**Background**

Small machine shops want a robot to load lathes and mills, hand parts on and do light assembly. They need a floor-mounted, six-axis vertical articulated arm. A separate controller cabinet already exists. The arm reaches in through machine doors, where loose cables would catch.

**Goals**

- Payload 7 kg, reckoned at the tool mounting face. Reach 716 mm from the vertical axis to the wrist centre.
- Repeatability ±0.05 mm.
- At least 300° of turn about the vertical, and at least 300°/s on each of the first three axes.
- An emergency stop puts 210 N on the tool face; nothing may yield.
- The arm holds its pose when power fails, and keeps its position counts for 12 months without power.
- The first four axes have positive end stops that hold against full drive torque.
- Two 4 mm air lines and eight signal wires reach the forearm. All lines between base and tool end run inside.

**Constraints**

- Width of the arm, covers included: at most 250 mm. Mass: at most 45 kg.
- IP54, in coolant mist, at 0 to 40 °C.
- Floor plate: four M8 threads on a 140 mm square, and two 6 mm dowels 50 mm ahead of the centre and 77 mm to each side.
- Tool face: ISO 9409-1-31.5-4-M5.
- Controller cables: a size 10B rectangular heavy-duty connector at the rear. The cabinet supplies 200 V servo power, 24 V for brakes and 5 V for encoders.
- Volume: 400 a year.
- Factory cost of the arm, without controller: at most 7,000 euros.

Processes and suppliers are open.

The designer's answer:

**What the outstretched arm asks**

1. **Link lengths.** J2 stands 35 mm ahead of J1. The upper arm is 340 mm, and the forearm 340 mm with a 30 mm offset. Reach is 35 + 340 + √(340² + 30²) = 716 mm. The tool face lies 80 mm beyond the wrist centre.

2. **Holding torque.** At J2 the payload asks 7 × 9.81 × 0.761 = 52 N·m. I estimate 54 N·m more for the links, so 106 in all. J3 needs about 42 N·m and J5 about 6. If the whole arm sees 3 g, J2 bears at most 3 × 106 = 318 N·m and J3 126.

3. **Strain wave gears on every axis.** At 796 mm from J1, one arcminute of backlash in a planetary gearbox is 0.23 mm, which loses against ±0.05 mm. Strain wave units have almost no backlash, and their crossed rollers also carry the joint.

| Axis | Motor | Reducer | Static need | Rated / peak, N·m |
|---|---|---|---|---|
| J1 | 750 W | size 32, 50:1, belt 22:36 | none | 140 / 280 |
| J2 | 750 W | size 25, 100:1 | 106 | 140 / 204 |
| J3 | 400 W | size 20, 80:1, belt 1:1 | 42 | 60 / 96 |
| J4 | 200 W | size 17, 50:1, belt 32:40 | 6 | 29 / 44 |
| J5 | 100 W | size 17, 50:1, belt 32:40 | 6 | 14 / 23 |
| J6 | 100 W | size 17, 50:1 | none if the load is centred | 9 / 23 |

A size 32 unit like that of J1 would weigh 4.5 kg at J2 instead of 1.65 kg, for torque that the arm doesn't need. The J2 and J3 reducers bear 369 and 165 N·m for a moment, above the 318 and 126 of the stop. At 6,000 rpm J2 could turn at 36,000 / 100 = 360°/s; it is rated 355. J1 and J3 could reach 431 and 444, and are rated 335.

**Keeping the arm narrow**

4. **Forks, with drives on one side and cables on the other.** The shoulder, upper arm and forearm each end in two cheeks. The reducer locates the joint. A hollow steel journal with a ball bearing supports the other side, and the cables go through it.

5. **The J2 motor inside the arm's hub.** Outboard of its reducer, the 115 mm motor would end 205 mm from the middle. With 109 mm on the other side, the shoulder would be 314 mm wide. In the hub it leaves the shoulder at 218 mm. The price is a far cheek that bolts on, because the motor goes in from there.

6. **The J3 motor across the upper arm, 153 mm below the joint, on a belt.** On the joint's axis it would make the arm 282 mm wide.

7. **A frameless J6 motor.** A housed 100 W motor with brake (92 mm), the reducer (21) and the flange (12) need 125 mm. From the tool face to the wrist's rear wall there are 113.5. A longer wrist would load J5 more, so I build this one motor from stator, rotor, brake and encoder. The other five are bought complete, which serves the cost aim.

**Cables that twist instead of pulling**

8. **Lines run along the joint axes.** A J1 motor on its own axis would block the way and push the cables outside, through 340° of turn. It therefore stands behind the axis on a belt. At peak torque that belt pulls 280 / (51 × 0.75) / 0.0287 = 255 N; a 15 mm belt of 5 mm pitch is good for 270. The 75% is assumed: the gear's efficiency, also when cold, must be confirmed before release, or the peak lowered.

9. **Bores.** The cables pass 30 mm at J1, 74 at J2, 47 at J3, 15.5 at J4 and 22 at J5, always against acetal. Clamps or ties hold them on both sides of each of these joints. At J2 a loop under the far cover gives the length for −100° to +135°.

**Stops meant to spare the gears**

10. **Replaceable buffers.** At J3 a steel finger runs against soft aluminium; at J1 and J4 a steel tooth pushes an alloy steel dog against it. The aluminium is crushed in a crash and replaced. At J1, J3 and J4 the drives push with 4.2, 2.2 and 1.2 kN; the buffers yield at 7, 4.7 and 2.2. At J2 the arm lands on rubber bars.

**Shapes for 400 a year**

11. **Eight sand castings in A356**, with 5 mm general walls, 1° draft and 2 mm of stock on milled faces. An upper arm from billet would start at 144 × 126 × 460 mm, or 22 kg, and its closed shank couldn't be hollowed. Die casting can't release that room either, and eight dies don't fit the cost aim. At 318 N·m the closed shank sees less than 10 MPa, so casting and stiffness set the wall.

12. **ABS covers, injection moulded**, 2.5 mm thick with 1.5 to 2° draft on the outer walls. The arm and fork covers each fit both sides, so six tools make eight mouldings.

13. **Other pieces.**
    - Motor plates: milled 6061, with slots for belt tension.
    - Journals and shafts: turned C45.
    - J1 and J4 stop dogs: milled 42CrMo4.
    - Lid, plates and clamps: laser-cut steel sheet, bent where needed.
    - Gaskets: die-cut foam, 1.5 mm squeezed to 1.
    - Bumpers: moulded NBR.

14. **Bought.** Motors with 24 V spring brakes and multi-turn encoders, reducers, belts, pulleys, bearings, seals, connectors and fasteners. A 2.4 Ah cell at 0.2 mA keeps the counts for 12,000 h, or 16 months.

**Order of assembly**

1. Bolt the J1 reducer and stop ring into the base. Put the motor in from below, its belt already hung on it, and tension it.
2. Fit the cable tube, shoulder, J1 dog and ramp bumper.
3. Fit the J2 reducer, slide on the upper arm, bolt it from inside the hub, then fit the J2 motor.
4. Set the elbow between the arm's cheeks. Add the J3 reducer, stop block, journal and motor.
5. Build forearm and wrist on the bench, bolt them to the elbow, then fit the J4 motor.
6. Thread the harness from the motors down the arm. Slide the far cheek over its loose ends and bolt it. Tighten the J2 journal only where its bearing has put it.
7. Lead the ends down the J1 tube, close the clamps, and fit the lid, battery board and plug.
8. Run in the gears, set the zeros with pins and notches, and close the covers.

**Service**

- The J3 and J5 belts are reached under the side covers, the J4 belt under the elbow cover. For the J1 belt the arm must come off the floor, because that motor goes in from below.
- The J1 and J4 belts run round the harness, so changing one means drawing the cables out there.
- Jacking threads lift the journals and the far cheek.
- An M8 eye bolt replaces a plug in the elbow for lifting.
- Changing the J2 motor means taking off the far cheek. The harness runs through that, so its ends must first be freed in the base and drawn back up the J1 tube.
- The brakes sit in the motors. Before a motor or belt of J1 to J5 comes off, the links beyond that joint must rest on props.

**Check against the brief**

- Payload 7 kg: met for holding; every static need is below the rated torque. With the load's centre more than about 115 mm beyond the tool face, J5 passes its rating.
- Reach: met, 716 mm.
- Repeatability: to be tested.
- Turn about the vertical: met, 340°.
- Speed: met, 335, 355 and 335°/s, but missed at J3 past +56°, where the controller slows it. The buyer must be asked whether these last 9° may be slower; otherwise J3's range must end there. The controller must keep accelerations within peak torque.
- Emergency stop: J2 and J3 within their reducers' limits; J5 sees 3 × 6 = 18 N·m, or about 27 with the load's centre 45 mm beyond the tool face, against 48. Not shown yet are the tipping moments on the J1 and J4 rollers, the bolt rings and the thinnest cast sections; they must be worked out before release. To be tested.
- Holding without power: a brake on every motor; to be tested under load.
- Position counts: met, 16 months.
- End stops: J1, J3 and J4 hold the table's peak torques by calculation, but the controller must cap the motors at these, since at their full 15, 9 and 5 A they could push with about 7.2, 5.7 and 2.6 kN, above their buffers' 7, 4.7 and 2.2; J2 is to be tested. At 355°/s the outstretched payload alone brings ½ × 7 × (0.761 × 6.2)² = 78 J to J2. The front J2 bar takes only about 8 J, the rear one is little bigger, and J3's forward buffer has about 0.5 mm of stroke, so none of the three absorbs a crash at full speed. A gear broken that way would let the arm drop in spite of its brake, so before release all three ends need buffers sized for full speed and load, which may cost travel. J5 and J6 have no stops.
- Air and signal lines to the forearm: met.
- All lines inside as far as the tool end: missed. The air and signal lines end at ports on the forearm's neck, and from there to the tool they run outside. Before release they must go on through the J5 journal to ports on the wrist, where the room has to be worked out. J6 has no bore for them, so a question to the buyer: may a short loop past J6 stay outside?
- Width: met, 218 mm.
- Mass: about 40 kg, estimated; to be weighed.
- IP54 and temperature: to be tested.
- Floor, tool and controller interfaces: met, with four 9 mm holes on a 140 mm square, 6 mm dowel holes 50 mm ahead and 77 mm to each side, four M5 threads on 31.5 mm, and a size 10B plug at the rear. Its contact plan must still be matched to the cabinet's.
- Cost: not costed; the parts list must be priced against the 7,000 euros before release. Sand castings, shared covers and housed motors serve it.
- Past J3 = +56° the forearm lies close to the upper arm. The controller must slow J3 there and hold J4 within 5° of level.

The model doesn't have the changes due before release yet: it still has the small buffers at both ends of J2 and at J3's forward end, and the air and signal ports on the forearm's neck.

design.py (build123d, millimetres) builds the pieces and their assembly, and ends with product, the parts list, where each made piece names the folder of its shop programs. Its other words: bodies: what moves as one, the first standing still; joins: how the copies of a body hold; cables: drawn only; order: each copy with the way it comes from, and how far; show: about six seconds of the product at work; stands: false if it is held, hung or bolted down; mounted: what a wall, door or bench holds; part_of: the larger machine; yearly: how many are made in a year; spec: the ratings, loads, sizes and flows of such a product; drives: what moves each axis; tools: tool points with their payload. Part 1 of 5:

FILE: design.py
"""Six-axis industrial arm, 7 kg payload, 716 mm reach. The robot faces -x; drives lie on the -y side of each fork, cables on the +y side."""

import math
from functools import cache
from typing import NamedTuple

from build123d import *


# ---------------------------------------------------------------- kinds of size

PITCH = {2.5: 0.45, 3: 0.5, 4: 0.7, 5: 0.8, 6: 1.0, 8: 1.25, 12: 1.0, 16: 1.5}  # M12 and M16 are fine
CLEARANCE = {2.5: 2.9, 3: 3.4, 4: 4.5, 5: 5.5, 6: 6.6, 8: 9.0}
HEAD = {2.5: (4.5, 2), 3: (5.5, 2.5), 4: (7, 3), 5: (8.5, 4), 6: (10, 5), 8: (13, 6)}  # ISO 4762: diameter, key
WAYS = {"+X": (1, 0, 0), "-X": (-1, 0, 0), "+Y": (0, 1, 0), "-Y": (0, -1, 0), "+Z": (0, 0, 1), "-Z": (0, 0, -1)}


class Holes(NamedTuple):
    """Like holes whose mouths look toward `side` and lie at the coordinate `at`; points give the other two coordinates.
    kind: drilled, reamed or tapped through, dowel (reamed) or blind (tapped), faced (flat floor), milled, or bored (a fit, with a lead-in)."""

    side: str
    at: float
    points: list
    d: float
    depth: float
    kind: str = "drilled"

    @property
    def floor(self):
        return self.at - sum(WAYS[self.side]) * self.depth

    def centres(self, sunk=0):
        level, axis = self.at - sum(WAYS[self.side]) * sunk, "XYZ".index(self.side[1])
        return [(*p[:axis], level, *p[axis:]) for p in self.points]

    def places(self, sunk=0):
        return [Plane(c, z_dir=WAYS[self.side]).location for c in self.centres(sunk)]

    def floors(self):
        return self.places(self.depth)


class Motor(NamedTuple):
    """A flanged AC servo motor. Its shaft points along +z from the flange face."""

    watts: int
    frame: float
    corners: float
    pilot: float
    circle: float
    screw: float
    shaft: float
    shaft_length: float
    flange: float
    stator_length: float
    brake: float
    brake_length: float
    encoder: float
    encoder_length: float
    grams: int


class Reducer(NamedTuple):
    """A strain wave unit with crossed rollers. The output face lies on z = 0; the outer ring runs from `seat` to `length`."""

    size: int
    ratio: int
    outside: float
    ring_circle: float
    ring_screws: int
    output: float
    output_circle: float
    output_screws: int
    screw: float
    seat: float
    length: float
    boss: tuple  # the pilot at its back: diameter, height; a negative height is a recess
    shaft: float
    bore: float
    shaft_ends: tuple
    grams: tuple  # ring, output, wave generator
    nose: float = 0
    turn: tuple = (0, 0)
    pins: tuple = ()  # two drive pins in the output face: diameter, circle, turn

    @property
    def flex(self):
        return self.size * 1.27

    def ring_points(self, centre=(0, 0)):
        return ring(self.ring_circle, self.ring_screws, self.turn[0], centre)

    def output_points(self, centre=(0, 0)):
        return ring(self.output_circle, self.output_screws, self.turn[1], centre)

    def pin_holes(self, side, at, depth, kind="dowel"):
        d, circle, turn = self.pins
        return Holes(side, at, ring(circle, 2, turn), d, depth, kind)


class Groove(NamedTuple):
    """The HTD form of one pitch: the pitch line's height over the pulley, the groove's depth and radii, and the belt's back."""

    pitch: int
    pitch_line: float
    depth: float
    root: float
    tip: float
    back: float


class Belt(NamedTuple):
    """An HTD stage: teeth of the motor's and of the reducer's pulley, the belt's length and width."""

    form: Groove
    driver: int
    driven: int
    length: int
    width: float

    @property
    def centres(self):
        free, step = self.length - self.form.pitch * (self.driver + self.driven) / 2, self.form.pitch * (self.driven - self.driver) / math.pi
        return (free + math.sqrt(free**2 - 2 * step**2)) / 4

    def size(self, teeth):
        """A pulley's diameter over its teeth."""
        return teeth * self.form.pitch / math.pi - 2 * self.form.pitch_line


class Journal(NamedTuple):
    """A hollow pivot on a fork's cable side, with its ball bearing (bore, outside, width).
    The reducer's rollers locate the joint. So the journal has play in its cheek, finds its place from the bearing, and is only then screwed tight."""

    bearing: tuple
    flange: float
    pilot: float
    pilot_length: float
    gap: float
    bore: float
    circle: float
    screw: float
    barbed: bool = False  # a wide liner shrinks loose in the cold, so it has a barb that snaps into a recess in the journal's tip

    @property
    def seat(self):
        """The H7 bore in which the outer ring slides, with end float: diameter and depth. Only the inner ring is pressed."""
        return self.bearing[1] + SNUG, self.bearing[2] + END_FLOAT


class StopRing(NamedTuple):
    """A steel ring with one tooth, under the sunk heads of a reducer's ring screws. Its seat lies on z = 0, its tooth toward -y."""

    gear: Reducer
    outside: float
    bore: float
    height: float
    counterbore: float
    tooth: tuple  # inner and outer radius, half its angle, height
    lip: float = 0  # it centres the ring on the reducer
    passed: tuple = ()  # screws that go right through it

    @property
    def seat(self):
        return self.height - self.gear.screw

    def points(self, passed=False):
        return [p for k, p in enumerate(self.gear.ring_points()) if (k in self.passed) == passed]


class Buffer(NamedTuple):
    """A tongue of soft aluminium, bonded into the end of a stop's groove. It bears the drive's peak torque, is crushed by a crash, and is then replaced."""

    radius: float
    thickness: float
    angle: float = 15  # from the middle of its round end to its tip
    tip: float = 7


def ring(circle, count, turn=0, centre=(0, 0)):
    angles = [math.radians(turn + k * 360 / count) for k in range(count)]
    return [(centre[0] + circle / 2 * math.cos(a), centre[1] + circle / 2 * math.sin(a)) for a in angles]


def both(points, axis=1):
    """The points and their mirror images."""
    return [q for p in points for q in (p, (p[0], -p[1]) if axis else (-p[0], p[1]))]


def rounded(x0, x1, y0, y1, r):
    return [(x0 + r, y0 + r, r), (x1 - r, y0 + r, r), (x1 - r, y1 - r, r), (x0 + r, y1 - r, r)]


def polar(r, angle):
    return ring(2 * r, 1, angle)[0]


def swung(points, angle):
    """The points, turned about the origin."""
    return [polar(math.hypot(*p), math.degrees(math.atan2(p[1], p[0])) + angle) for p in points]


def flank(r, angle, corner, side):
    """The circle at radius r that rounds a corner of a radial flank, and lies left (1) or right (-1) of it."""
    return (*polar(r, angle + side * math.degrees(math.asin(corner / r))), corner)


def sector(inner, outer, half, middle=0, corner=1):
    """A piece of a ring, between two radial flanks."""
    first, last = middle - half, middle + half
    return [flank(outer - corner, first, corner, 1), (0, 0, outer), flank(outer - corner, last, corner, -1), flank(inner + corner, last, corner, -1), (0, 0, -inner), flank(inner + corner, first, corner, 1)]


def mirrored(half, *middle):
    return [*half, *middle, *[(x, -y, r) for x, y, r in half[::-1]]]


def touching(a, b, r, side):
    """The circle of radius r that touches circles a and b, left (1) or right (-1) of the line between them."""
    span, to_a, to_b = math.dist(a[:2], b[:2]), abs(r - a[2]), abs(r - b[2])
    angle = math.atan2(b[1] - a[1], b[0] - a[0]) + side * math.acos((to_a**2 + span**2 - to_b**2) / (2 * to_a * span))
    return (a[0] + to_a * math.cos(angle), a[1] + to_a * math.sin(angle), r)


def drawn_in(height):
    """How far the draft has narrowed a casting at that height above its parting."""
    return height * math.tan(math.radians(DRAFT))


# ---------------------------------------------------------------- axes

J2_X, J2_Z = -35, 310
UPPER_ARM, ELBOW_OFFSET, FOREARM, WRIST = 340, 30, 340, 80
POSE = {"J1": 0, "J2": -29, "J3": -6, "J4": 0, "J5": 90, "J6": 0}  # from arm upright and forearm level; forward and down are positive
# J1 to J4 have hard stops with buffers, one to two degrees beyond each end. Past J3 = 56 the forearm lies close to the upper arm:
# there the controller slows J3 and holds J4 within 5 degrees of level
TRAVEL = {"J1": (-170, 170), "J2": (-100, 135), "J3": (-195, 65), "J4": (-170, 170), "J5": (-120, 120), "J6": (-360, 360)}
OVERRUN = 1
J2, ORIGIN = (J2_X, J2_Z), [(0, 0)]

BASE = Location()  # on J1, under the foot
ARM = BASE * Pos(J2_X, 0, J2_Z) * Rot(0, -POSE["J2"], 0)  # on J2, z along the upper arm
HUB_TURN = 22.5  # of the J2 motor and the cables' bracket in the arm, so that the harness bends alike to both ends of the range
HUB = ARM * Rot(0, -HUB_TURN, 0)
ELBOW = ARM * Pos(0, 0, UPPER_ARM) * Rot(0, -POSE["J3"], 0)  # on J3, the forearm along -x
FORK = ELBOW * Pos(-FOREARM, 0, ELBOW_OFFSET)  # on the wrist centre
HAND = FORK * Rot(0, 90 - POSE["J5"], 0)  # on the wrist centre, the flange toward -z

# ---------------------------------------------------------------- shop sizes

WALL, DRAFT, STOCK, LEAD_IN = 5, 1, 2, 0.5
POINT = math.tan(math.radians(20))  # a drill's point, to its radius
PRINT = 16  # how far a core stands out of its casting
COVER_WALL, COVER_DRAFT = 2.5, 2
GASKET, GASKET_GAP = 1.5, 1  # foam, free and squeezed in its rebate
LIP, GASKET_WIDTH = 1, 3.5  # a cover's lip and its collars round the screws bear on the casting, outside the gasket
SHEET = 1.9
PRESS, SNUG, SLIP, FLOAT = 0.02, 0.02, 0.04, 0.4  # on the diameter
END_FLOAT, PIN_LENGTH = 0.5, 8
SQUEEZED = 0.78  # an O-ring's room, to its cord
NOTCH = (5, 6)  # a zero notch is half round: diameter, length

# ---------------------------------------------------------------- drives

# The motors are of the short kind that is built into robots, with their shafts ordered to length.
MOTOR_750 = Motor(750, 80, 102, 70, 90, 5, 19, 25, 8, 58, 58, 30, 46, 27, 3400)
MOTOR_400 = Motor(400, 60, 78, 50, 70, 4, 14, 25, 7, 62, 48, 30, 44, 23, 1900)
MOTOR_200 = Motor(200, 60, 78, 50, 70, 4, 14, 20, 7, 38, 48, 28, 44, 20, 1400)
MOTOR_100 = Motor(100, 40, 54, 30, 46, 3, 8, 20, 5, 46, 38, 26, 36, 20, 700)
PILOT_HEIGHT, SOCKET = 3, (7, 14, 12)  # a motor's pilot; its sockets: high, wide, long
KEYS = {8: (3, 1.2), 14: (5, 2), 19: (6, 2.5), 24: (4, 1.5), 44: (6, 1.8)}  # shaft: the key's width, and its height above the shaft

J1_GEAR = Reducer(32, 50, 142, 132, 12, 115, 100, 12, 5, 24, 42, (85, 8), 44, 36, (1, 69), (1750, 1980, 770), turn=(15, 15))
J2_GEAR = Reducer(25, 100, 110, 102, 12, 90, 80, 16, 4, 13, 28, (92, 4), 30, 19, (0, 17), (780, 650, 220), turn=(15, 11.25))
J3_GEAR = Reducer(20, 80, 90, 84, 12, 75, 60, 8, 3, 12, 29, (50, 4), 14, 0, (3, 42), (520, 630, 200), turn=(15, 22.5), pins=(4, 64, 90))
J4_GEAR = Reducer(17, 50, 80, 74, 12, 64, 54, 8, 3, 9.5, 26.5, (45, 6), 24, 19, (-21.5, 30), (445, 395, 160), turn=(15, 0))
J5_GEAR = Reducer(17, 50, 62, 56, 8, 40, 30, 8, 3, 12, 20, (44, -1.5), 14, 10, (12.5, 18), (150, 135, 55), nose=49, turn=(22.5, 22.5))
J6_GEAR = Reducer(17, 50, 62, 56, 8, 40, 13.5, 4, 3, 11, 21, (50, 2), 12, 6, (13, 21), (205, 145, 75), nose=49, turn=(22.5, 0), pins=(3, 26, 135))
O_RINGS = {J1_GEAR: (86, 1.5), J2_GEAR: (71, 1), J3_GEAR: (53, 1), J4_GEAR: (46, 1), J6_GEAR: (46, 1)}  # bore, cord
J2_MOTOR_O_RING = (67, 1.5)  # on the end of the motor's pilot, which is a wall of the grease room

HTD_3M, HTD_5M = Groove(3, 0.38, 1.28, 0.91, 0.3, 1.3), Groove(5, 0.57, 2.16, 1.56, 0.48, 1.7)
# At peak torque the J1 belt pulls 255 N; 15 mm of 5M are good for 270.
J1_BELT, J3_BELT, J4_BELT, J5_BELT = Belt(HTD_5M, 22, 36, 255, 15), Belt(HTD_3M, 32, 32, 402, 10), Belt(HTD_3M, 32, 40, 204, 10), Belt(HTD_3M, 32, 40, 318, 6)
BELT_AT = {J1_BELT: 10, J3_BELT: 12.6, J4_BELT: 10.5, J5_BELT: 12.6}  # from the motor's flange face to the belt's nearer edge
PULLEY_MARGIN, PULLEY_RECESS = 0.5, {J3_BELT: (20, 4.4), J5_BELT: (14, 2.1)}  # beside the belt; for the end screw
TENSION = 1.5  # a motor plate slides so far each way
PULLEY_HUB, RIM, RIM_ROOM = PILOT_HEIGHT + 0.3, 4.5, 2.5  # where a motor pulley begins; its rims, over its teeth; their distance from a cast wall

J2_JOURNAL = Journal((85, 110, 13), 109, 93, 8, 2, 77, 101, 4, barbed=True)
J3_JOURNAL = Journal((55, 72, 9), 89, 74, 7, 2, 50, 82, 3, barbed=True)
J5_JOURNAL = Journal((30, 42, 7), 61, 44, 7, 2, 25, 53, 3)
JOURNAL_FLANGE, JOURNAL_SCREWS = 4, 6
LINER_WALL, LINER_COLLAR, LINER_PRESS = 1.5, (3, 2), 0.1  # the cables rub on acetal; the collar: wide, high
LINER_BARB, BARB_RECESS = (0.35, 1, 2), (0.5, 2.2)  # high, length of its lead-in, long; the recess: deep, long

# Two 4 mm air tubes and eight signal wires run from the base to the forearm. Each ends in a port with an M12 x 1 thread.
PORT, PORT_PITCH = (12, 14, 8, 14), 23  # thread, across the flats, height, length below the head; a socket spanner of 22 passes between them

# Behind each tooth or finger of the J3 and J4 stops a groove ends in two buffers
STOP_GROOVE, STOP_PLAY = 10, 0.2

# ---------------------------------------------------------------- base

FOOT, FOOT_HEIGHT, FOOT_CORNER, FOOT_BOLTS = 172, 12, 6, 140
BASE_HEIGHT, BARREL, BARREL_FOOT, BARREL_KNEE = 165, 162, 156, 120
BOX_REAR, BOX_HALF, BOX_TOP = 104, 58, 151
LUG_TIP, LUG_Z, LUG_HALF, LUG_SCREW, LUG_BLEND = -105, (113, 126), 20, -88, 5
BASE_RECESS, BASE_CEILING, BASE_THROAT, BASE_WINDOW = 4.5, 149, 120, (76, 112)
J1_SEAT, J1_MOTOR_Z, J1_PLATE = 157, 121, 6
J1_FACE = J1_SEAT + J1_GEAR.length
PLUG_Z, PANEL, PANEL_SEAL = 74, (108, 136), (87, 124)
PANEL_Z = PLUG_Z + 3
J1_PLATE_POINTS = both(ring(J1_GEAR.ring_circle, 12, 15)[1:3])

BASE_SEAT = Holes("+Z", BASE_HEIGHT, ORIGIN, J1_GEAR.outside, BASE_HEIGHT - J1_SEAT, "bored")
J1_OPEN_POINTS = [p for p in J1_GEAR.ring_points() if all(math.dist(p, q) > 1 for q in J1_PLATE_POINTS)]  # the other four ring screws share the motor plate's threads
BASE_RING_TAPS = Holes("+Z", J1_SEAT, J1_OPEN_POINTS, 5, J1_SEAT - BASE_CEILING + 1, "tapped")
BASE_PLATE_TAPS = Holes("+Z", J1_SEAT, J1_PLATE_POINTS, 5, J1_SEAT - J1_MOTOR_Z - J1_PLATE, "tapped")
BASE_PADS = Holes("-Z", J1_MOTOR_Z + J1_PLATE - STOCK, J1_PLATE_POINTS, 12, STOCK, "faced")
BASE_BOLT_SEATS = Holes("+Z", FOOT_HEIGHT + 1, ring(FOOT_BOLTS * 2**0.5, 4, 45), 17, 4, "faced")
BASE_BOLT_HOLES = Holes("-Z", 0, BASE_BOLT_SEATS.points, CLEARANCE[8], FOOT_HEIGHT)
BASE_DOWELS = Holes("-Z", 0, both([(-50, 77)]), 6, 6, "dowel")
BASE_BOTTOM_TAPS = Holes("-Z", BASE_RECESS, [*ring(142, 6)[2:5], *both([(94, 49)])], 4, 8, "blind")
BASE_PANEL_TAPS = Holes("+X", BOX_REAR, both([(47, PANEL_Z + k * 52) for k in (-1, 0, 1)], 0), 4, 7.5, "blind")
BASE_EARTH_PAD = Holes("-Z", 18, [(-57, -33)], 12, STOCK, "faced")
BASE_LUG_SEAT = Holes("+Z", LUG_Z[1] + 1, [(LUG_SCREW, 0)], 12.5, 3, "faced")
BASE_LUG_TAP = Holes("+Z", BASE_LUG_SEAT.floor, BASE_LUG_SEAT.points, 6, 12, "tapped")
BASE_PORT_PAD = ((0, 71), 50, 83)  # on the far side: middle, size, face
BASE_PORT_FACE = Holes("+Y", BASE_PORT_PAD[2], [BASE_PORT_PAD[0]], 1.5 * BASE_PORT_PAD[1], STOCK, "milled")  # the whole pad is faced, so that a spanner reaches the ports
BASE_PORT_TAPS = Holes("+Y", BASE_PORT_FACE.floor, [*both([(-PORT_PITCH / 2, 61)], 0), (0, 81)], PORT[0], 9, "tapped")
BASE_ZERO = Holes("+Z", BASE_HEIGHT, ring(BARREL, 1, 150), *NOTCH, "milled")  # at J1 = 0 a pin lies in this notch and the shoulder's

# Heavy-duty connector, size 10B
PLUG_FLANGE, PLUG_BODY, PLUG_CUTOUT, PLUG_HOLES = (43, 93, 4), (43, 73), (35, 60), (32, 83)
PLUG_HOUSING, PLUG_SEAL, PLUG_KNEE, PLUG_END, PLUG_TIP = 26, 8, 51, 86, 58
PLUG_BAND, GLAND = (3, 0.6), (20, 21)  # the rim at the hood's end: wide, high; a gland: across the flats, long
GLAND_TAPS = Holes("+Z", PLUG_END, [(-10, 0), *both([(10, 14.5)])], 16, 10)  # M16 x 1.5, staggered, so that each hexagon turns past the others
PLUG_POINTS = [(a * PLUG_HOLES[0] / 2, b * PLUG_HOLES[1] / 2) for a in (-1, 1) for b in (-1, 1)]

# ---------------------------------------------------------------- shoulder

SKIRT_Z, SKIRT_TOP, SKIRT_CHAMFER = BASE_HEIGHT + 1, 189, (73, 196)
SKIRT_BORE, SKIRT_CEILING, DECK, DECK_EDGE = 150, 188.5, 209, 62
BUTTRESS_KNEE, BUTTRESS_BLEND, BUTTRESS_TOP = (71, 201), 22, 64
# The J1 stop: a tooth on the reducer's ring meets a dog that slides between two crush tubes in the far plinth, under the cheek
# The drive's 280 N m push with 4.2 kN, and a tube yields at 7. At full speed and load its stroke takes 160 J with 9 to 11 kN; it is then replaced.
J1_STOP_RING = StopRing(J1_GEAR, 147, 117, 7, 9.5, (59.5, 71.5, 3.5, 4.5), 3, (0, 11))  # two screws stand over the motor's pulley and are shorter
DOG_BACK, DOG_STROKE, DOG_ROOT = 90, 18, 7
DOG_KEEL, DOG_BODY, DOG_NOSE = (22, 170, 80), (8, 176, 74.5), (5.5, 182.5, 64)  # each: half its length, its underside, its side toward J1
CRUSH_TUBE, CRUSH_TUBE_AT, CRUSH_SEAT = (12, 1.5, 34), (82.3, 184), 2  # outside, wall, length; y and z; how deep it sits in the dog
DOG_REACH = DOG_BODY[0] - CRUSH_SEAT + CRUSH_TUBE[2] + 0.5
DOG_MOUTH = (20, 65)  # the body's way opens into the skirt's bore with blunt edges: half its length, its side toward J1
DOG_POCKETS = [(rounded(-half, half, near_side, DOG_BACK + STOP_PLAY, r), floor) for half, near_side, r, floor in (
    (DOG_NOSE[0] + DOG_STROKE + 2.5, DOG_NOSE[2] - 4, 7.5, DOG_NOSE[1] - 0.5), (DOG_REACH, DOG_BODY[2] - STOP_PLAY, 3.5, DOG_BODY[1] - STOP_PLAY), (DOG_REACH, DOG_KEEL[2] - STOP_PLAY, 3.5, DOG_KEEL[1]),
    (*DOG_MOUTH, 7.5, DOG_BODY[1] - STOP_PLAY))]
CHEEK_ROUND, CHEEK_FRONT, CHEEK_REAR, CHEEK_BACK, CHEEK_THROAT = 65, -62.5, 57.5, 240, 25
CHEEK_IN, CHEEK_FLOOR, CHEEK_FACE, PLINTH_HALF, PLINTH_TOP = 58, 66, 90, 99, 192
CHANNEL, CHANNEL_RIM, CHANNEL_LEDGE = (-19, 53), 233, 6  # the cable way across the shoulder
J2_SEAT, J2_FACE = 75, 62
SHOULDER_COVER, SHOULDER_STEP = (11, 19), (251, 269)  # heights below and above the step; where the step runs
SHOULDER_COVER_POINTS = [(J2_X, J2_Z + 59.5), (-56, 228), (51, 228), (-49, 197.5), (44, 197.5)]
CHEEK_BOLTS, CHEEK_DOWELS = [(-36, 203.5), (33, 203.5), (-24, 224), (45, 215)], [(-24, 213), (44, 206.5)]
CHEEK_WINDOW, CHEEK_CLAMP = ((2, 219), 38, 18), (0, 242)
BOARD, BOARD_AT, BOARD_POINTS, BOARD_HOLE, BOARD_SEAT = (66, 36, 1.6), (-12, 224), [(-28.5, -13.5), (28.5, 13.5)], 3.2, 71
HOLDER_PEGS = ([(-23.25, 6), (23.25, -6)], 2.65)  # Keystone 2460
BUMPER, BUMPER_AT = (20, 22, 6), (-74, 228)
# The J2 stops: the upper arm lands with its whole width on a bar on a ramp between the cheeks, or on the bar that crowns the buttress.
RAMP_AT, RAMP_SLOPE = (-42.5, 219.5), 38
RAMP_BUMPER, RAMP_BUMPER_POINTS = (104, 22, 7), both([(24, 0)], 0)  # wide, high, thick; its screws stand between those of the J1 output
REAR_BUMPER, REAR_BUMPER_POINTS = (39, 90, 9), both([(47, 36)])  # its front edge, width and thickness; its screws
J1_TUBE = (34, 30, 52, 3, 69.5, 7.5)  # outside, bore, flange, its thickness, length below and above it

SHOULDER_PILOT = Holes("-Z", J1_FACE - 3, ORIGIN, J1_GEAR.output, 3, "bored")
SHOULDER_TUBE_BORE = Holes("-Z", J1_FACE, ORIGIN, J1_TUBE[0], DECK - J1_FACE + 1, "milled")
SHOULDER_TUBE_SEAT = Holes("-Z", J1_FACE, ORIGIN, J1_TUBE[2] + 0.4, J1_TUBE[3], "milled")
SHOULDER_SCREW_SEATS = Holes("+Z", CHANNEL_RIM, J1_GEAR.output_points(), 12, CHANNEL_RIM - DECK + 2, "faced")
SHOULDER_SCREW_HOLES = Holes("-Z", J1_FACE, J1_GEAR.output_points(), CLEARANCE[5], DECK - J1_FACE)
SHOULDER_EARTH_PAD = Holes("+Z", DECK + 6, [(33, -8)], 12, STOCK, "faced")
SHOULDER_BUMPER_TAPS = Holes("+Z", CHANNEL_RIM, REAR_BUMPER_POINTS, 3, 8, "blind")
SHOULDER_LID_TAPS = Holes("+Z", CHANNEL_RIM, both([(47, 51)]), 3, 7, "blind")
# The lid goes on after the harness: its front edge slides under the heads of two studs, and its screws stand behind the arm's hub.
SHOULDER_STUD_TAPS = Holes("+Z", CHANNEL_RIM, both([(CHANNEL[0] - 4, 28)]), 3, 6, "blind")
LID_POINTS, LID_SPACER = SHOULDER_LID_TAPS.points, (3.2, 6, GASKET_GAP)
LID_STUD = ((3, 4.5), (4, 3), (7, 1.8))  # DIN 923: diameter and length of its thread, shoulder and head
SHOULDER_ZERO = BASE_ZERO._replace(side="-Z", at=SKIRT_Z)
SHOULDER_SEAT = Holes("-Y", -CHEEK_FACE, [J2], J2_GEAR.outside, CHEEK_FACE - J2_SEAT, "bored")
SHOULDER_THROAT = Holes("-Y", -J2_SEAT, [J2], J2_GEAR.output + 2, 12, "milled")
SHOULDER_RING_TAPS = Holes("-Y", -J2_SEAT, J2_GEAR.ring_points(J2), 4, 12, "tapped")
SHOULDER_COVER_TAPS = Holes("-Y", -CHEEK_FACE, SHOULDER_COVER_POINTS, 4, 10, "blind")
SHOULDER_BOARD_PADS = Holes("-Y", -BOARD_SEAT - STOCK, [(BOARD_AT[0] + x, BOARD_AT[1] + z) for x, z in BOARD_POINTS], 11, STOCK, "faced")
SHOULDER_BOARD_TAPS = Holes("-Y", -BOARD_SEAT, SHOULDER_BOARD_PADS.points, 3, 6, "blind")
SHOULDER_LEAD_HOLE = Holes("-Y", -CHEEK_FLOOR - 1, [(32, 220)], 10, CHEEK_FLOOR - CHEEK_IN + 2)
SHOULDER_CHEEK_TAPS = Holes("+Y", CHEEK_IN, CHEEK_BOLTS, 5, 10, "blind")
SHOULDER_DOWELS = Holes("+Y", CHEEK_IN, CHEEK_DOWELS, 5, 7, "dowel")
SHOULDER_BUMPER_SEAT = Holes("-X", CHEEK_FRONT, [BUMPER_AT], 3, 8, "blind")
RAMP, RAMP_TAP = Pos(RAMP_AT[0], 0, RAMP_AT[1]) * Rot(0, -RAMP_SLOPE, 0) * Rot(0, 0, 90), Holes("+Z", 0, RAMP_BUMPER_POINTS, 3, 8, "blind")

CLAMP_SPAN, CLAMP_HOLES, CLAMP_HEIGHT, CLAMP_WIDTH, CLAMP_FOOT, CLAMP_SHEET = 36, 50, 11, 10, 62, 1.21
BRACKET, BRACKET_SLOTS, TIE = (10, 5, 11, 35), ((5, 2), (9, 30)), (3.6, 1)  # wide, heel, screw to face, high; slot, heights; band
CHEEK_BORE = Holes("+Y", CHEEK_FLOOR, [J2], J2_JOURNAL.pilot, CHEEK_FLOOR - CHEEK_IN, "bored")
CHEEK_SEAT = Holes("+Y", CHEEK_FACE, [J2], J2_JOURNAL.flange + 1, CHEEK_FACE - CHEEK_FLOOR, "milled")
CHEEK_JOURNAL_TAPS = Holes("+Y", CHEEK_FLOOR, ring(J2_JOURNAL.circle, JOURNAL_SCREWS, 0, J2), 4, CHEEK_FLOOR - CHEEK_IN, "tapped")
CHEEK_BOLT_SEATS = Holes("+Y", CHEEK_FLOOR + STOCK + 1, CHEEK_BOLTS, 10, STOCK + 1, "faced")
CHEEK_BOLT_HOLES = Holes("+Y", CHEEK_BOLT_SEATS.floor, CHEEK_BOLTS, CLEARANCE[5], CHEEK_BOLT_SEATS.floor - CHEEK_IN)
CHEEK_DOWEL_HOLES = Holes("+Y", CHEEK_FLOOR + STOCK, CHEEK_DOWELS, 5, CHEEK_FLOOR + STOCK - CHEEK_IN, "reamed")
CHEEK_COVER_TAPS = SHOULDER_COVER_TAPS._replace(side="+Y", at=CHEEK_FACE)
CHEEK_CLAMP_PADS = Holes("+Y", 77 + STOCK, [(CHEEK_CLAMP[0] + k * CLAMP_HOLES / 2, CHEEK_CLAMP[1]) for k in (-1, 1)], 12, STOCK, "faced")
CHEEK_JACKS = Holes("+Y", CHEEK_FLOOR + STOCK, both([(12, CHEEK_BOLTS[0][1])], 0), 5, CHEEK_FLOOR + STOCK - CHEEK_IN, "tapped")  # they lift the cheek off its dowels
# At J2 = 0 a pin goes through the hole of the far cover's top screw into the arm; so at J3 = 0 and J5 = 0
CHEEK_ZERO = Holes("+Y", CHEEK_FACE, SHOULDER_COVER_POINTS[:1], 3, CHEEK_FACE - CHEEK_IN, "reamed")

# ---------------------------------------------------------------- upper arm

HUB_ROUND, ARM_TIP_ROUND, ARM_WAIST, ARM_COVER_END = 63, 56.5, 740, 175
ARM_HALF, ARM_FLARE, ARM_GAP, ARM_FLOOR, ARM_FACE, ARM_EDGE = 56, (75, 350), 48, 54, 72, 5  # flare: where it starts, its radius
ARM_CROTCH, HUB_BORE, HUB_BOSS, J2_MOTOR_Y, J2_SPIGOT = 226, 106, 102, 51, (68, 2)
J3_SEAT, J3_MOTOR_Y, J3_PLATE = 55, 66, 6
J3_MOTOR_Z, J3 = UPPER_ARM - J3_BELT.centres, (0, UPPER_ARM)
ARM_COVER = 23
ARM_COVER_POINTS = [*both([(50.3, UPPER_ARM + 4)], 0), (0, UPPER_ARM + 50.5), *both([(35.5, ARM_COVER_END)], 0), (0, ARM_COVER_END - 35.5)]
J3_PLATE_POINTS = both([(12, J3_MOTOR_Z - 36), (24, J3_MOTOR_Z + 37)], 0)
J3_MOTOR_ROOM = 32.5  # from its axis
J3_MOTOR_WAY = rounded(-30.5, 30.5, J3_MOTOR_Z - 32, J3_MOTOR_Z + 32, 8)  # milled between the bosses
# The J3 stop: a block is keyed into the far cheek, below the journal, and its finger runs in a groove of the elbow
J3_BUFFER, J3_GROOVE_DEPTH, J3_STOP_ANGLE = Buffer(43.5, 6.35), 8, -90
J3_FINGER, J3_KEY, J3_STOP_FLANGE, J3_STOP_SCREWS = (8, 10), (38, 62, 13, 4.5), (25, 5), both([(48, 19)])  # thick, half its angle; inner and outer end, half its width, corners; half its width, thick
J3_STOP_SEAT = rounded(-J3_STOP_FLANGE[0] - 1, J3_STOP_FLANGE[0] + 1, UPPER_ARM - J3_KEY[1] - 1, UPPER_ARM - J3_KEY[0] + 2, 7.5)
J3_STOP_WINDOW = rounded(-J3_KEY[2] - SLIP, J3_KEY[2] + SLIP, UPPER_ARM - J3_KEY[1] - STOP_PLAY, UPPER_ARM - J3_KEY[0] + 5, J3_KEY[3])
# The harness is clamped on the J2 axis, to a bracket that bridges the motor and stands on two pads in the hub
HUB_BRACKET, HUB_PAD, HUB_CLAMP, HUB_FEET = (63, 102, 22), (43.5, 22, 34), 6, both(both([(47.5, 5.5)]), 0)  # inside, over the feet, wide; inner side, both ends; off the axis

ARM_HUB_BORE = Holes("-Y", -J2_FACE - J2_SPIGOT[1], ORIGIN, 63, 14, "milled")
ARM_MOTOR_SEAT = Holes("+Y", -J2_MOTOR_Y + STOCK, ORIGIN, MOTOR_750.corners + 2, STOCK, "milled")
ARM_MOTOR_PILOT = Holes("+Y", -J2_MOTOR_Y, ORIGIN, MOTOR_750.pilot, PILOT_HEIGHT + SQUEEZED * J2_MOTOR_O_RING[1], "milled")
ARM_MOTOR_TAPS = Holes("-Y", -J2_FACE, ring(MOTOR_750.circle, 4, 45 + HUB_TURN), 5, J2_FACE - J2_MOTOR_Y, "tapped")
ARM_SCREW_SEATS = Holes("+Y", -J2_MOTOR_Y, J2_GEAR.output_points(), 8, 4.5, "faced")
ARM_SCREW_HOLES = Holes("-Y", -J2_FACE, J2_GEAR.output_points(), CLEARANCE[4], J2_FACE - J2_MOTOR_Y)
ARM_BEARING = Holes("+Y", ARM_HALF, ORIGIN, *J2_JOURNAL.seat, "bored")
ARM_HUB_PADS = Holes("+Y", ARM_BEARING.floor, ORIGIN, HUB_BORE - 2, ARM_BEARING.floor - HUB_PAD[2], "milled")
ARM_HUB_TAPS = Holes("+Y", ARM_HUB_PADS.floor, swung(HUB_FEET, HUB_TURN), 3, 7.5, "blind")
ARM_SEAT = Holes("-Y", -ARM_FACE, [J3], J3_GEAR.outside, ARM_FACE - J3_SEAT, "bored")
ARM_THROAT = Holes("-Y", -J3_SEAT, [J3], J3_GEAR.output + 2, J3_SEAT - ARM_GAP + 1, "milled")
ARM_RING_TAPS = Holes("-Y", -J3_SEAT, J3_GEAR.ring_points(J3), 3, J3_SEAT - ARM_GAP + 1, "tapped")
ARM_JOURNAL_SEAT = Holes("+Y", ARM_FACE, [J3], J3_JOURNAL.flange + 1, ARM_FACE - J3_SEAT, "milled")
ARM_JOURNAL_BORE = Holes("+Y", J3_SEAT, [J3], J3_JOURNAL.pilot, J3_SEAT - ARM_GAP + 1, "bored")
ARM_JOURNAL_TAPS = Holes("+Y", J3_SEAT, ring(J3_JOURNAL.circle, JOURNAL_SCREWS, 0, J3), 3, J3_SEAT - ARM_GAP + 1, "tapped")
ARM_PLATE_PADS = Holes("-Y", -J3_MOTOR_Y - STOCK, J3_PLATE_POINTS, 11, STOCK, "faced")
ARM_PLATE_TAPS = Holes("-Y", -J3_MOTOR_Y, J3_PLATE_POINTS, 4, 9, "blind")
ARM_COVER_TAPS = [Holes(side, k * ARM_FACE, ARM_COVER_POINTS, 4, 10, "blind") for side, k in (("-Y", -1), ("+Y", 1))]
ARM_CLAMP_PADS = Holes("+Y", 68 + STOCK, both([(CLAMP_HOLES / 2, 262)], 0), 12, STOCK, "faced")
ARM_EARTH_PAD, ARM_SOCKET_PAD = (ARM_CLAMP_PADS._replace(points=[point]) for point in both([(24, 226)], 0))
ARM_STOP_TAPS = Holes("+Y", J3_SEAT, [(x, UPPER_ARM + z) for x, z in swung(J3_STOP_SCREWS, J3_STOP_ANGLE)], 5, J3_SEAT - ARM_GAP + 1, "tapped")
ARM_J2_ZERO = Holes("+Y", ARM_HALF, [(0, SHOULDER_COVER_POINTS[0][1] - J2_Z)], 3, 5, "dowel")
ARM_BEARING_BOSS = ARM_J2_ZERO.points[0][1] + 6.5  # the boss of the bearing's seat ends above the zero hole, which is blind
ARM_J3_ZERO = Holes("+Y", ARM_FACE, ARM_COVER_POINTS[1:2], 3, ARM_FACE - ARM_GAP + 1, "reamed")

# ---------------------------------------------------------------- elbow

NOSE, NOSE_TOP, NOSE_BOTTOM, ELBOW_TOP, ELBOW_BOTTOM, ELBOW_CHIN = -67, 76, -28, 79, -57, -22
ELBOW_REAR, ELBOW_TAIL, ELBOW_ROUND, ELBOW_SEAM = 82, 78, 60, 52
ELBOW_HALF, ELBOW_EDGE, ELBOW_CHAMFER, ELBOW_BOSS = 46, 9, (16, 19), 52
J3_FACE = J3_SEAT - J3_GEAR.seat
ELBOW_INSIDE, BULKHEAD, J4_MOTOR_X, J4_PLATE = (-35, 37), (-42, -34), -11, 5
CHIN_POCKET = (33, 5)  # the chin is cored out under the nose bore: half its width, its corners
J4, J4_MOTOR_Z = (0, ELBOW_OFFSET), ELBOW_OFFSET - J4_BELT.centres
J4_PLATE_POINTS = both([(27, 19.5), (12, 55)], 0)
# The J4 stop: a tooth on the reducer's ring meets a dog that slides in a groove of the bulkhead, where the reducer's output shuts it in
# The drive's 44 N m push with 1.2 kN, and a buffer yields at 2.2. At full speed and load it takes 9 J in 3 mm, with up to 4.2 kN.
J4_STOP_RING, J4_BUFFER = StopRing(J4_GEAR, 81, 65, 4.5, 6, (33, 40, 4.5, 2.6)), Buffer(35.5, 3.04)
J4_GROOVE_FLOOR, J4_DOG_FOOT, J4_DOG_NOSE = BULKHEAD[0] + 3.5, (14, 3.4), (J4_GEAR.output / 2 + 0.5, 4.5, 8)  # half its angle, height; inner radius, half its angle, height
EYE_BOSS = (18, 61)  # tapped right through, two diameters deep, for the 13 mm shank of a DIN 580 M8 eye bolt: diameter, lower end
# The cables climb from the J3 journal to the J4 axis, and are tied to a bracket on the way
CLIMB_X, CLIMB, CLIMB_TIE = 6, 25, 20  # where they cross, their angle, from the tie to the axis
ELBOW_COVER_POINTS = both([(39.5, z) for z in (56, -33)], 0)

ELBOW_PILOT = Holes("-Y", -ELBOW_HALF, ORIGIN, J3_GEAR.output, ELBOW_HALF - J3_FACE, "bored")
ELBOW_PINS = J3_GEAR.pin_holes("-Y", -J3_FACE, 4.5)
ELBOW_SCREW_HOLES = Holes("-Y", -J3_FACE, J3_GEAR.output_points(), CLEARANCE[3], J3_FACE + ELBOW_INSIDE[0])
ELBOW_SCREW_SEATS = Holes("+Y", ELBOW_INSIDE[0] + 1, J3_GEAR.output_points(), 6.5, 4.2, "faced")
ELBOW_BEARING = Holes("+Y", ELBOW_HALF, ORIGIN, *J3_JOURNAL.seat, "bored")
ELBOW_THROAT = Holes("+Y", ELBOW_BEARING.floor, ORIGIN, 68, 5, "milled")
ELBOW_NOSE_BORE = Holes("-X", NOSE, [J4], J4_GEAR.outside + 2, BULKHEAD[0] - NOSE - 2, "milled")
ELBOW_J4_PILOT = Holes("-X", ELBOW_NOSE_BORE.floor, [J4], J4_GEAR.output, 2, "bored")
ELBOW_J4_THROAT = Holes("-X", BULKHEAD[0], [J4], 42, 9, "milled")
ELBOW_J4_HOLES = Holes("-X", BULKHEAD[0], J4_GEAR.output_points(J4), CLEARANCE[3], 8)
ELBOW_J4_SEATS = Holes("+X", BULKHEAD[1] + 1, J4_GEAR.output_points(J4), 6.5, 4.2, "faced")
ELBOW_PADS = Holes("+X", J4_MOTOR_X - J4_PLATE + STOCK, J4_PLATE_POINTS, 10, STOCK, "faced")
ELBOW_PLATE_TAPS = Holes("+X", ELBOW_PADS.floor, J4_PLATE_POINTS, 4, 10, "blind")
ELBOW_COVER_TAPS = Holes("+X", ELBOW_SEAM, ELBOW_COVER_POINTS, 3, 8, "blind")
ELBOW_TOP_SEATS = Holes("+Z", ELBOW_TOP + 1, both([(25, 40.5)]), 6.5, 5.5, "faced")
ELBOW_TOP_TAPS = Holes("+Z", ELBOW_TOP_SEATS.floor, ELBOW_TOP_SEATS.points, 3, 6, "blind")
ELBOW_EYE_SEAT = Holes("+Z", ELBOW_TOP, [(-28, 0)], 22, 2.2, "faced")  # for its collar of 20
ELBOW_EYE = Holes("+Z", ELBOW_EYE_SEAT.floor, ELBOW_EYE_SEAT.points, 8, ELBOW_EYE_SEAT.floor - EYE_BOSS[1], "tapped")
ELBOW_EARTH_PAD = Holes("+X", J4_MOTOR_X + 3 + STOCK, [(-34, 47)], 11, STOCK, "faced")
ELBOW_J3_ZERO = Holes("+Y", ELBOW_HALF, [(x, z - UPPER_ARM) for x, z in ARM_J3_ZERO.points], 3, 5, "dowel")
ELBOW_J4_ZERO = Holes("-X", NOSE, [(ELBOW_HALF, ELBOW_OFFSET)], *NOTCH, "milled")  # at J4 = 0 it is in line with the neck's notch

# ---------------------------------------------------------------- forearm, from the wrist centre

NECK, NECK_END = 81, FOREARM + BULKHEAD[0] - J4_GEAR.length
NECK_ROOT, NECK_SQUARE, NECK_BLEND = (102, 87), 14, (194, 240)  # it starts with the fork's own section: wide, high; how square that is; the stretch in which it turns round
NECK_RIB, NECK_CROWN, NECK_RUN_OUT = (48, 53), (54, 53), 262  # a rib's height over its face and at its foot; how far its middle and its edges stand out at the fork; where it ends
NECK_SECTIONS, NECK_SEAT, NECK_FLUTE = 21, 6.5, (10, 24)  # the screws sit in flutes of the blend: from the fork to their seats; wide, long
FORK_END, FORK_ROUND, FORK_ROOT, FORK_CORNER = 200, 40.5, 43.5, 7
FORK_GAP, FORK_FLOOR, FORK_FACE, FORK_CROTCH, FORK_COVER = 36, 41, 51, 72, 16
FORK_BEVEL = (12, 12)  # at the rear of each cover: long, deep
FORK_COVER_POINTS = [(-36, 0), *both([(100, 37), (182, 38.3)])]
J5_SEAT, J5_MOTOR_Y, J5_PLATE = 43, 43, 5
J5_MOTOR_X, J5_FACE = J5_BELT.centres, J5_SEAT - J5_GEAR.seat
J5_PLATE_POINTS = both([(J5_MOTOR_X - 16, 26), (J5_MOTOR_X + 16, 26)])
NECK_BOLTS, NECK_SPIGOT = ring(34 * 2 * 2**0.5, 4, 45), (72, 3)
J4_TUBE = (18, 15.5, 36, 2.5, 62, 0)

NECK_PILOT = Holes("+X", NECK_END, ORIGIN, J4_GEAR.boss[0], 13, "bored")
NECK_RING_TAPS = Holes("+X", NECK_END, J4_GEAR.ring_points(), 3, 12.5, "blind")
NECK_BOLT_SEATS = Holes("+X", FORK_END + NECK_SEAT + NECK_FLUTE[1], NECK_BOLTS, *NECK_FLUTE, "faced")
NECK_BOLT_HOLES = Holes("-X", FORK_END, NECK_BOLTS, CLEARANCE[5], NECK_SEAT + 1)
NECK_DOWEL = Holes("-X", FORK_END, [(-43, 0)], 4, 5.5, "dowel")
NECK_ZERO = Holes("+X", NECK_END, [(NECK / 2, 0)], *NOTCH, "milled")
NECK_PORT_FLAT = (210, 253, 39)  # milled across the far side, so that a spanner reaches the ports: its ends and its level
NECK_PORT_TAPS = Holes("+Y", NECK_PORT_FLAT[2], [*both([(221, PORT_PITCH / 2)]), (241, 0)], PORT[0], 12, "tapped")
FORK_DOWEL = NECK_DOWEL._replace(side="+X", depth=5)
FORK_PILOT = Holes("+X", FORK_END, ORIGIN, NECK_SPIGOT[0], NECK_SPIGOT[1] + 0.5, "bored")
FORK_NECK_TAPS = Holes("+X", FORK_END, NECK_BOLTS, 5, 10, "blind")
FORK_SEAT = Holes("-Y", -FORK_FACE, ORIGIN, J5_GEAR.outside + 1, FORK_FACE - J5_SEAT, "milled")
FORK_BORE = Holes("-Y", -J5_SEAT, ORIGIN, J5_GEAR.nose, J5_SEAT - FORK_GAP + 1, "bored")
FORK_RING_TAPS = Holes("-Y", -J5_SEAT, J5_GEAR.ring_points(), 3, J5_SEAT - FORK_GAP + 1, "tapped")
FORK_JOURNAL_SEAT = Holes("+Y", FORK_FACE, ORIGIN, J5_JOURNAL.flange + 1, FORK_FACE - J5_SEAT, "milled")
FORK_JOURNAL_BORE = Holes("+Y", J5_SEAT, ORIGIN, J5_JOURNAL.pilot, J5_SEAT - FORK_GAP + 1, "bored")
FORK_JOURNAL_TAPS = Holes("+Y", J5_SEAT, ring(J5_JOURNAL.circle, JOURNAL_SCREWS), 3, J5_SEAT - FORK_GAP + 1, "tapped")
FORK_PLATE_PADS = Holes("-Y", -J5_MOTOR_Y - STOCK, J5_PLATE_POINTS, 10, STOCK, "faced")
FORK_PLATE_TAPS = Holes("-Y", -J5_MOTOR_Y, J5_PLATE_POINTS, 3, J5_MOTOR_Y - FORK_GAP + 1, "tapped")
FORK_COVER_TAPS = [Holes(side, k * FORK_FACE, FORK_COVER_POINTS, 3, 8, "blind") for side, k in (("-Y", -1), ("+Y", 1))]
FORK_CLAMP_PADS = Holes("+Y", FORK_FACE, both([(58, CLAMP_HOLES / 2)]), 12, STOCK, "faced")
FORK_EARTH_PAD = Holes("+Y", FORK_FACE - 5, [(140, -29)], 12, STOCK, "faced")
FORK_BRACKET_PAD = Holes("+Y", STOCK - sum(BRACKET_SLOTS[1]) / 2, [(177, 16)], 14, STOCK, "faced")
FORK_ZERO = Holes("+Y", FORK_FACE, FORK_COVER_POINTS[:1], 2, FORK_FACE - FORK_GAP + 1, "reamed")

# ---------------------------------------------------------------- wrist, the flange toward -z

WRIST_BARREL, WRIST_HALF, WRIST_HUB, WRIST_SEAM, WRIST_END = 77, 34, 33, 60, 78  # the barrel's flats, which clear the fork, run on to the seam
WRIST_INSIDE, WRIST_WEB, J6_SEAT = 24.5, 28, 40

CAP, CAP_SEAT, CAP_TOP, CAP_WALL = 47, 37, 58, 10
CAP_POINTS = [(-18.5, 0), (18.5, 0)]
CAP_WINDOW = (-11.5, 4.5, -8.7, 17.3, 3.5)  # the J6 plugs go in through it: its sides in y and z, its corners
J6_HOUSING, J6_HOUSING_FLANGE, J6_HOUSING_BACK, J6_SHIELD = 44, 3, 2.5, 4
J6_STATOR, J6_END_TURNS, J6_AIR = (38, 22, 15), (33, 24, 3), 2  # outside, bore, length; the least distance from the windings to metal
J6_MAGNETS, J6_BEARING, J6_SEAL, J6_SPRING = (21, 12), (8, 16, 5), (10, 16, 4), (12.5, 15.7, 0.8)  # outside, bore; a 688
J6_BRAKE, J6_ENCODER, J6_BRAKE_POINTS, J6_ENCODER_POINTS = (35, 14), (35, 14), ring(29, 3), ring(29, 2, 90)
J6_FACE = J6_SEAT + J6_HOUSING_FLANGE + J6_SHIELD + J6_GEAR.length
SHAFT_END, SHAFT_FLAT = 6, 0.5
LIP_SEAL, RING_DISH = (40, 50, 4), (66, 4)  # a tool plate of 63 has room in the dish
FLANGE, FLANGE_CIRCLE, FLANGE_RECESS, FLANGE_PILOT = 40, 31.5, (20, 6), (8, 2)  # ISO 9409-1-31.5-4-M5
RING_CIRCLE = 70
RING_POINTS = both(both([ring(RING_CIRCLE, 12)[1]]), 0)

WRIST_PILOT = Holes("-Y", -WRIST_HALF, ORIGIN, J5_GEAR.output, WRIST_HALF - J5_FACE, "bored")
WRIST_SCREW_HOLES = Holes("-Y", -J5_FACE, J5_GEAR.output_points(), CLEARANCE[3], J5_FACE - WRIST_INSIDE)
WRIST_SCREW_SEATS = Holes("+Y", -WRIST_INSIDE + 1, J5_GEAR.output_points(), 6.5, 4, "faced")
WRIST_BEARING = Holes("+Y", WRIST_HALF, ORIGIN, *J5_JOURNAL.seat, "bored")
WRIST_THROAT = Holes("+Y", WRIST_BEARING.floor, ORIGIN, 38, 4, "milled")
WRIST_BORE = Holes("-Z", -WRIST_SEAM, ORIGIN, J6_GEAR.outside + 1, WRIST_SEAM - J6_SEAT, "milled")
WRIST_SEAT = Holes("-Z", -J6_SEAT, ORIGIN, J6_HOUSING, J6_SEAT - WRIST_WEB + 1, "bored")
WRIST_GEAR_TAPS = Holes("-Z", -J6_SEAT, J6_GEAR.ring_points(), 3, 9.5, "blind")
WRIST_RING_TAPS = Holes("-Z", -WRIST_SEAM, RING_POINTS, 2.5, 7.5, "blind")
WRIST_CAP_SEAT = Holes("-X", -CAP_SEAT - STOCK - 1, ORIGIN, CAP + 1, STOCK + 1, "milled")
WRIST_TIE_HOLES = Holes("-X", -CAP_SEAT, [(8.5, -3), (8.5, 15)], 4, CAP_WALL + 1)  # a tie through them straps the cables to the wall
WRIST_EARTH_TAP = Holes("-X", -CAP_SEAT, [(-3, -14)], 4, CAP_WALL + 1, "tapped")
WRIST_ZERO = Holes("+Y", WRIST_HALF, [FORK_ZERO.points[0][::-1]], 2, 4, "dowel")
WRIST_CAP_TAPS = Holes("-X", -CAP_SEAT, CAP_POINTS, 3, 7, "blind")
FLANGE_TAPS = Holes("-Z", -WRIST, ring(FLANGE_CIRCLE, 4), 5, 7.5, "blind")
FLANGE_DOWEL = Holes("-Z", -WRIST, ring(FLANGE_CIRCLE, 1, 45), 5, 6, "dowel")
FLANGE_PINS = J6_GEAR.pin_holes("+Z", -J6_FACE, 4)
FLANGE_SEATS = Holes("-Z", FLANGE_RECESS[1] - WRIST, J6_GEAR.output_points(), 6, 3.2, "faced")  # the heads lie under the recess's floor
FLANGE_HOLES = Holes("-Z", FLANGE_SEATS.floor, FLANGE_SEATS.points, CLEARANCE[3], -FLANGE_SEATS.floor - J6_FACE)
RING_SEATS = Holes("-Z", -WRIST_END, RING_POINTS, 5, 8, "faced")
RING_HOLES = Holes("-Z", RING_SEATS.floor, RING_POINTS, CLEARANCE[2.5], WRIST_END - WRIST_SEAM - RING_SEATS.depth)
RING_ZERO = Holes("-Z", -WRIST_END, ring((WRIST_BARREL + RING_DISH[0]) / 2, 1, 45), 2, 4, "dowel")  # at J6 = 0 it is in line with the flange's dowel hole


def pulley_rims(belt):
    """Where a motor pulley's rims begin and end, from the motor's flange face."""
    return BELT_AT[belt] - PULLEY_MARGIN - 1, BELT_AT[belt] + belt.width + PULLEY_MARGIN + 1


def under(pads, size, depth):
    """A blind thread in the middle of each pad."""
    return Holes(pads.side, pads.floor, pads.points, size, depth, "blind")


CHEEK_CLAMP_TAPS, ARM_CLAMP_TAPS, FORK_CLAMP_TAPS = (under(pads, 3, 6.5) for pads in (CHEEK_CLAMP_PADS, ARM_CLAMP_PADS, FORK_CLAMP_PADS))
ARM_SOCKET_TAP, FORK_BRACKET_TAP = (under(pad, 3, 7.5) for pad in (ARM_SOCKET_PAD, FORK_BRACKET_PAD))
BASE_EARTH_TAP, SHOULDER_EARTH_TAP, ARM_EARTH_TAP, ELBOW_EARTH_TAP, FORK_EARTH_TAP = (
    under(pad, 4, 7.5) for pad in (BASE_EARTH_PAD, SHOULDER_EARTH_PAD, ARM_EARTH_PAD, ELBOW_EARTH_PAD, FORK_EARTH_PAD))


# ---------------------------------------------------------------- features

UP = (Align.CENTER, Align.CENTER, Align.MIN)


def across(y):
    """The side view's plane at y; it looks toward -y."""
    return Plane.XZ.offset(-y)


def wrap(circles):
    """Where a taut line arrives at, turns round and leaves each circle (x, y, r), anticlockwise; a negative r is a hollow."""
    normals = []
    for a, b in zip(circles, circles[1:] + circles[:1]):
        lean = max(-1, min(1, (a[2] - b[2]) / math.dist(a[:2], b[:2])))
        normals.append(math.atan2(b[1] - a[1], b[0] - a[0]) - math.acos(round(lean) if abs(lean) > 1 - 1e-9 else lean))
    arcs = []
    for (x, y, r), first, last in zip(circles, normals[-1:] + normals, normals):
        sweep = (last - first) % math.tau if r >= 0 else -((first - last) % math.tau)
        arcs.append([(x + r * math.cos(a), y + r * math.sin(a)) for a in (first, first + sweep / 2, last)])
    return arcs


def outline(circles, inset=0, bosses=(), boss=0):
    """The face inside that line, less round bosses on its edge."""
    circles = [(x, y, r - inset) for x, y, r in circles]
    with BuildSketch() as sketch:
        if len(circles) == 1:
            with Locations(circles[0][:2]):
                Circle(circles[0][2])
        else:
            arcs = wrap(circles)
            with BuildLine():
                for arc, following in zip(arcs, arcs[1:] + arcs[:1]):
                    if math.dist(arc[0], arc[2]) > 1e-4:
                        ThreePointArc(*arc)
                    if math.dist(arc[2], following[0]) > 1e-4:
                        Line(arc[2], following[0])
            make_face()
        if bosses:
            with Locations(*bosses):
                Circle(boss / 2, mode=Mode.SUBTRACT)
            offset(amount=-2.2)
            offset(amount=2.2)
    face = sketch.face()
    return face if face.normal_at().Z > 0 else -face


def drafted(profile, half, edge=0):
    """A side profile drawn out to both sides of the parting, with draft."""
    with BuildPart() as part:
        extrude(Plane.XZ * profile, half, both=True, taper=DRAFT)
        if edge:
            ends = part.edges().group_by(Axis.Y)
            fillet(ends[0] + ends[-1], edge)
    return part.part


def prism(profile, start, end, taper=0):
    """A side profile from y = start to y = end."""
    with BuildPart() as part:
        face = across(start) * profile
        extrude(face if end < start else -face, abs(end - start), taper=taper)
    return part.part


def turned(points, plane=Plane.XY):
    """The profile (radius, height) turned about the plane's normal."""
    with BuildPart() as part:
        with BuildSketch(Plane(plane.origin, plane.x_dir, -plane.y_dir)):
            with BuildLine():
                Polyline(*points, close=True)
            make_face()
        revolve(axis=Axis(plane.origin, plane.z_dir))
    return part.part


def post(side, point, d, start, end, draft=0):
    """A round boss or core along `side`, from start to end."""
    place = Holes(side, start, [point], d, 0).places()[0]
    height = abs(end - start)
    return turned([(0, 0), (d / 2, 0), (d / 2 - height * math.tan(math.radians(draft)), height), (0, height)], Plane(place))


def block(x0, x1, y0, y1, z0, z1):
    return Solid.make_box(x1 - x0, y1 - y0, z1 - z0, Plane((x0, y0, z0)))


def blend(body, addition, r):
    """Two solids joined, with a fillet where they meet."""
    skins = [shape.solid().shell() for shape in (body, addition)]
    with BuildPart() as part:
        add([body, addition])
        seam = new_edges(body, addition, combined=part.part).filter_by(lambda e: all(skin.distance_to(e @ 0.5) < 0.001 for skin in skins))
        fillet(seam, r)
    return part.part


def sink(*patterns):
    """Cuts holes into the part that is being built."""
    for holes in patterns:
        r, depth = holes.d / 2, holes.depth
        shape = [(r, 0), (r, -depth), (0, -depth)]
        if holes.kind == "bored":
            shape = [(r + LEAD_IN, 0), (r, -LEAD_IN), *shape[1:]]
        if holes.kind in ("blind", "dowel"):
            core, run_out = (r - PITCH[holes.d] / 2, depth + 2 * PITCH[holes.d]) if holes.kind == "blind" else (r - 0.1, depth + 0.6)
            shape = [*shape[:2], (core, -depth), (core, -run_out), (0, -run_out - POINT * core)]
        cutter = turned([(0, 0), *shape])
        with Locations(*holes.places()):
            add(cutter, mode=Mode.SUBTRACT)


# ---------------------------------------------------------------- base


@cache
def base_skin():
    r, low = BARREL / 2, -STOCK - drawn_in(FOOT / 2)
    with BuildPart() as foot:
        add(drafted(outline(rounded(-FOOT / 2, FOOT / 2, low, FOOT_HEIGHT, 3)), FOOT / 2))
        with BuildSketch(Plane.XY.offset(2 * low)):
            RectangleRounded(FOOT + 2, FOOT - 0.02, FOOT_CORNER + 3)
        extrude(amount=3 * FOOT_HEIGHT, mode=Mode.INTERSECT)
    barrel = turned([(0, -10), (BARREL_FOOT / 2 - 0.6, -10), (r, BARREL_KNEE), (r, BASE_HEIGHT + STOCK), (0, BASE_HEIGHT + STOCK + drawn_in(2 * r))])
    with BuildPart() as root:  # the blend between the barrel and the foot
        with BuildSketch(Plane.XZ):
            Rectangle(BARREL_FOOT / 2 + 5, FOOT_HEIGHT + 4, align=Align.MIN)
            with Locations((BARREL_FOOT / 2 + 5, FOOT_HEIGHT + 4)):
                Circle(5.2, mode=Mode.SUBTRACT)
        revolve(axis=Axis.Z)
    with BuildPart() as lug:
        add(drafted(outline(rounded(LUG_TIP - 5, -r + 3, *LUG_Z, 2)), LUG_HALF + 4))
        with BuildSketch(Plane.XZ):  # the blend under the lug
            with Locations((0, LUG_Z[0] + 1)):
                Rectangle(r - 0.5 + LUG_BLEND, LUG_BLEND + 1, align=(Align.MIN, Align.MAX))
            with Locations((r - 0.5 + LUG_BLEND, LUG_Z[0] - LUG_BLEND)):
                Circle(LUG_BLEND + 0.5, mode=Mode.SUBTRACT)
        revolve(axis=Axis.Z)
        extrude(Plane.XY.offset(LUG_Z[0] - 2 * LUG_BLEND) * outline([(LUG_TIP + 10, 0, 10), (-r + 4, -LUG_HALF, 0), (-r + 4, LUG_HALF, 0)]), 30, mode=Mode.INTERSECT)
    (x, z), size, face = BASE_PORT_PAD
    pad = prism(outline(rounded(x - size / 2, x + size / 2, z - size / 2, z + size / 2, 8)), r - 9, face, 3)
    with BuildPart() as skin:
        add(blend(barrel, drafted(outline(rounded(30, BOX_REAR + STOCK + 1, BASE_RECESS - 3, BOX_TOP, 4)), BOX_HALF, 3), 5))
        split(bisect_by=Plane.XY)
        add([root.part, foot.part, lug.part, pad])
    return skin.part
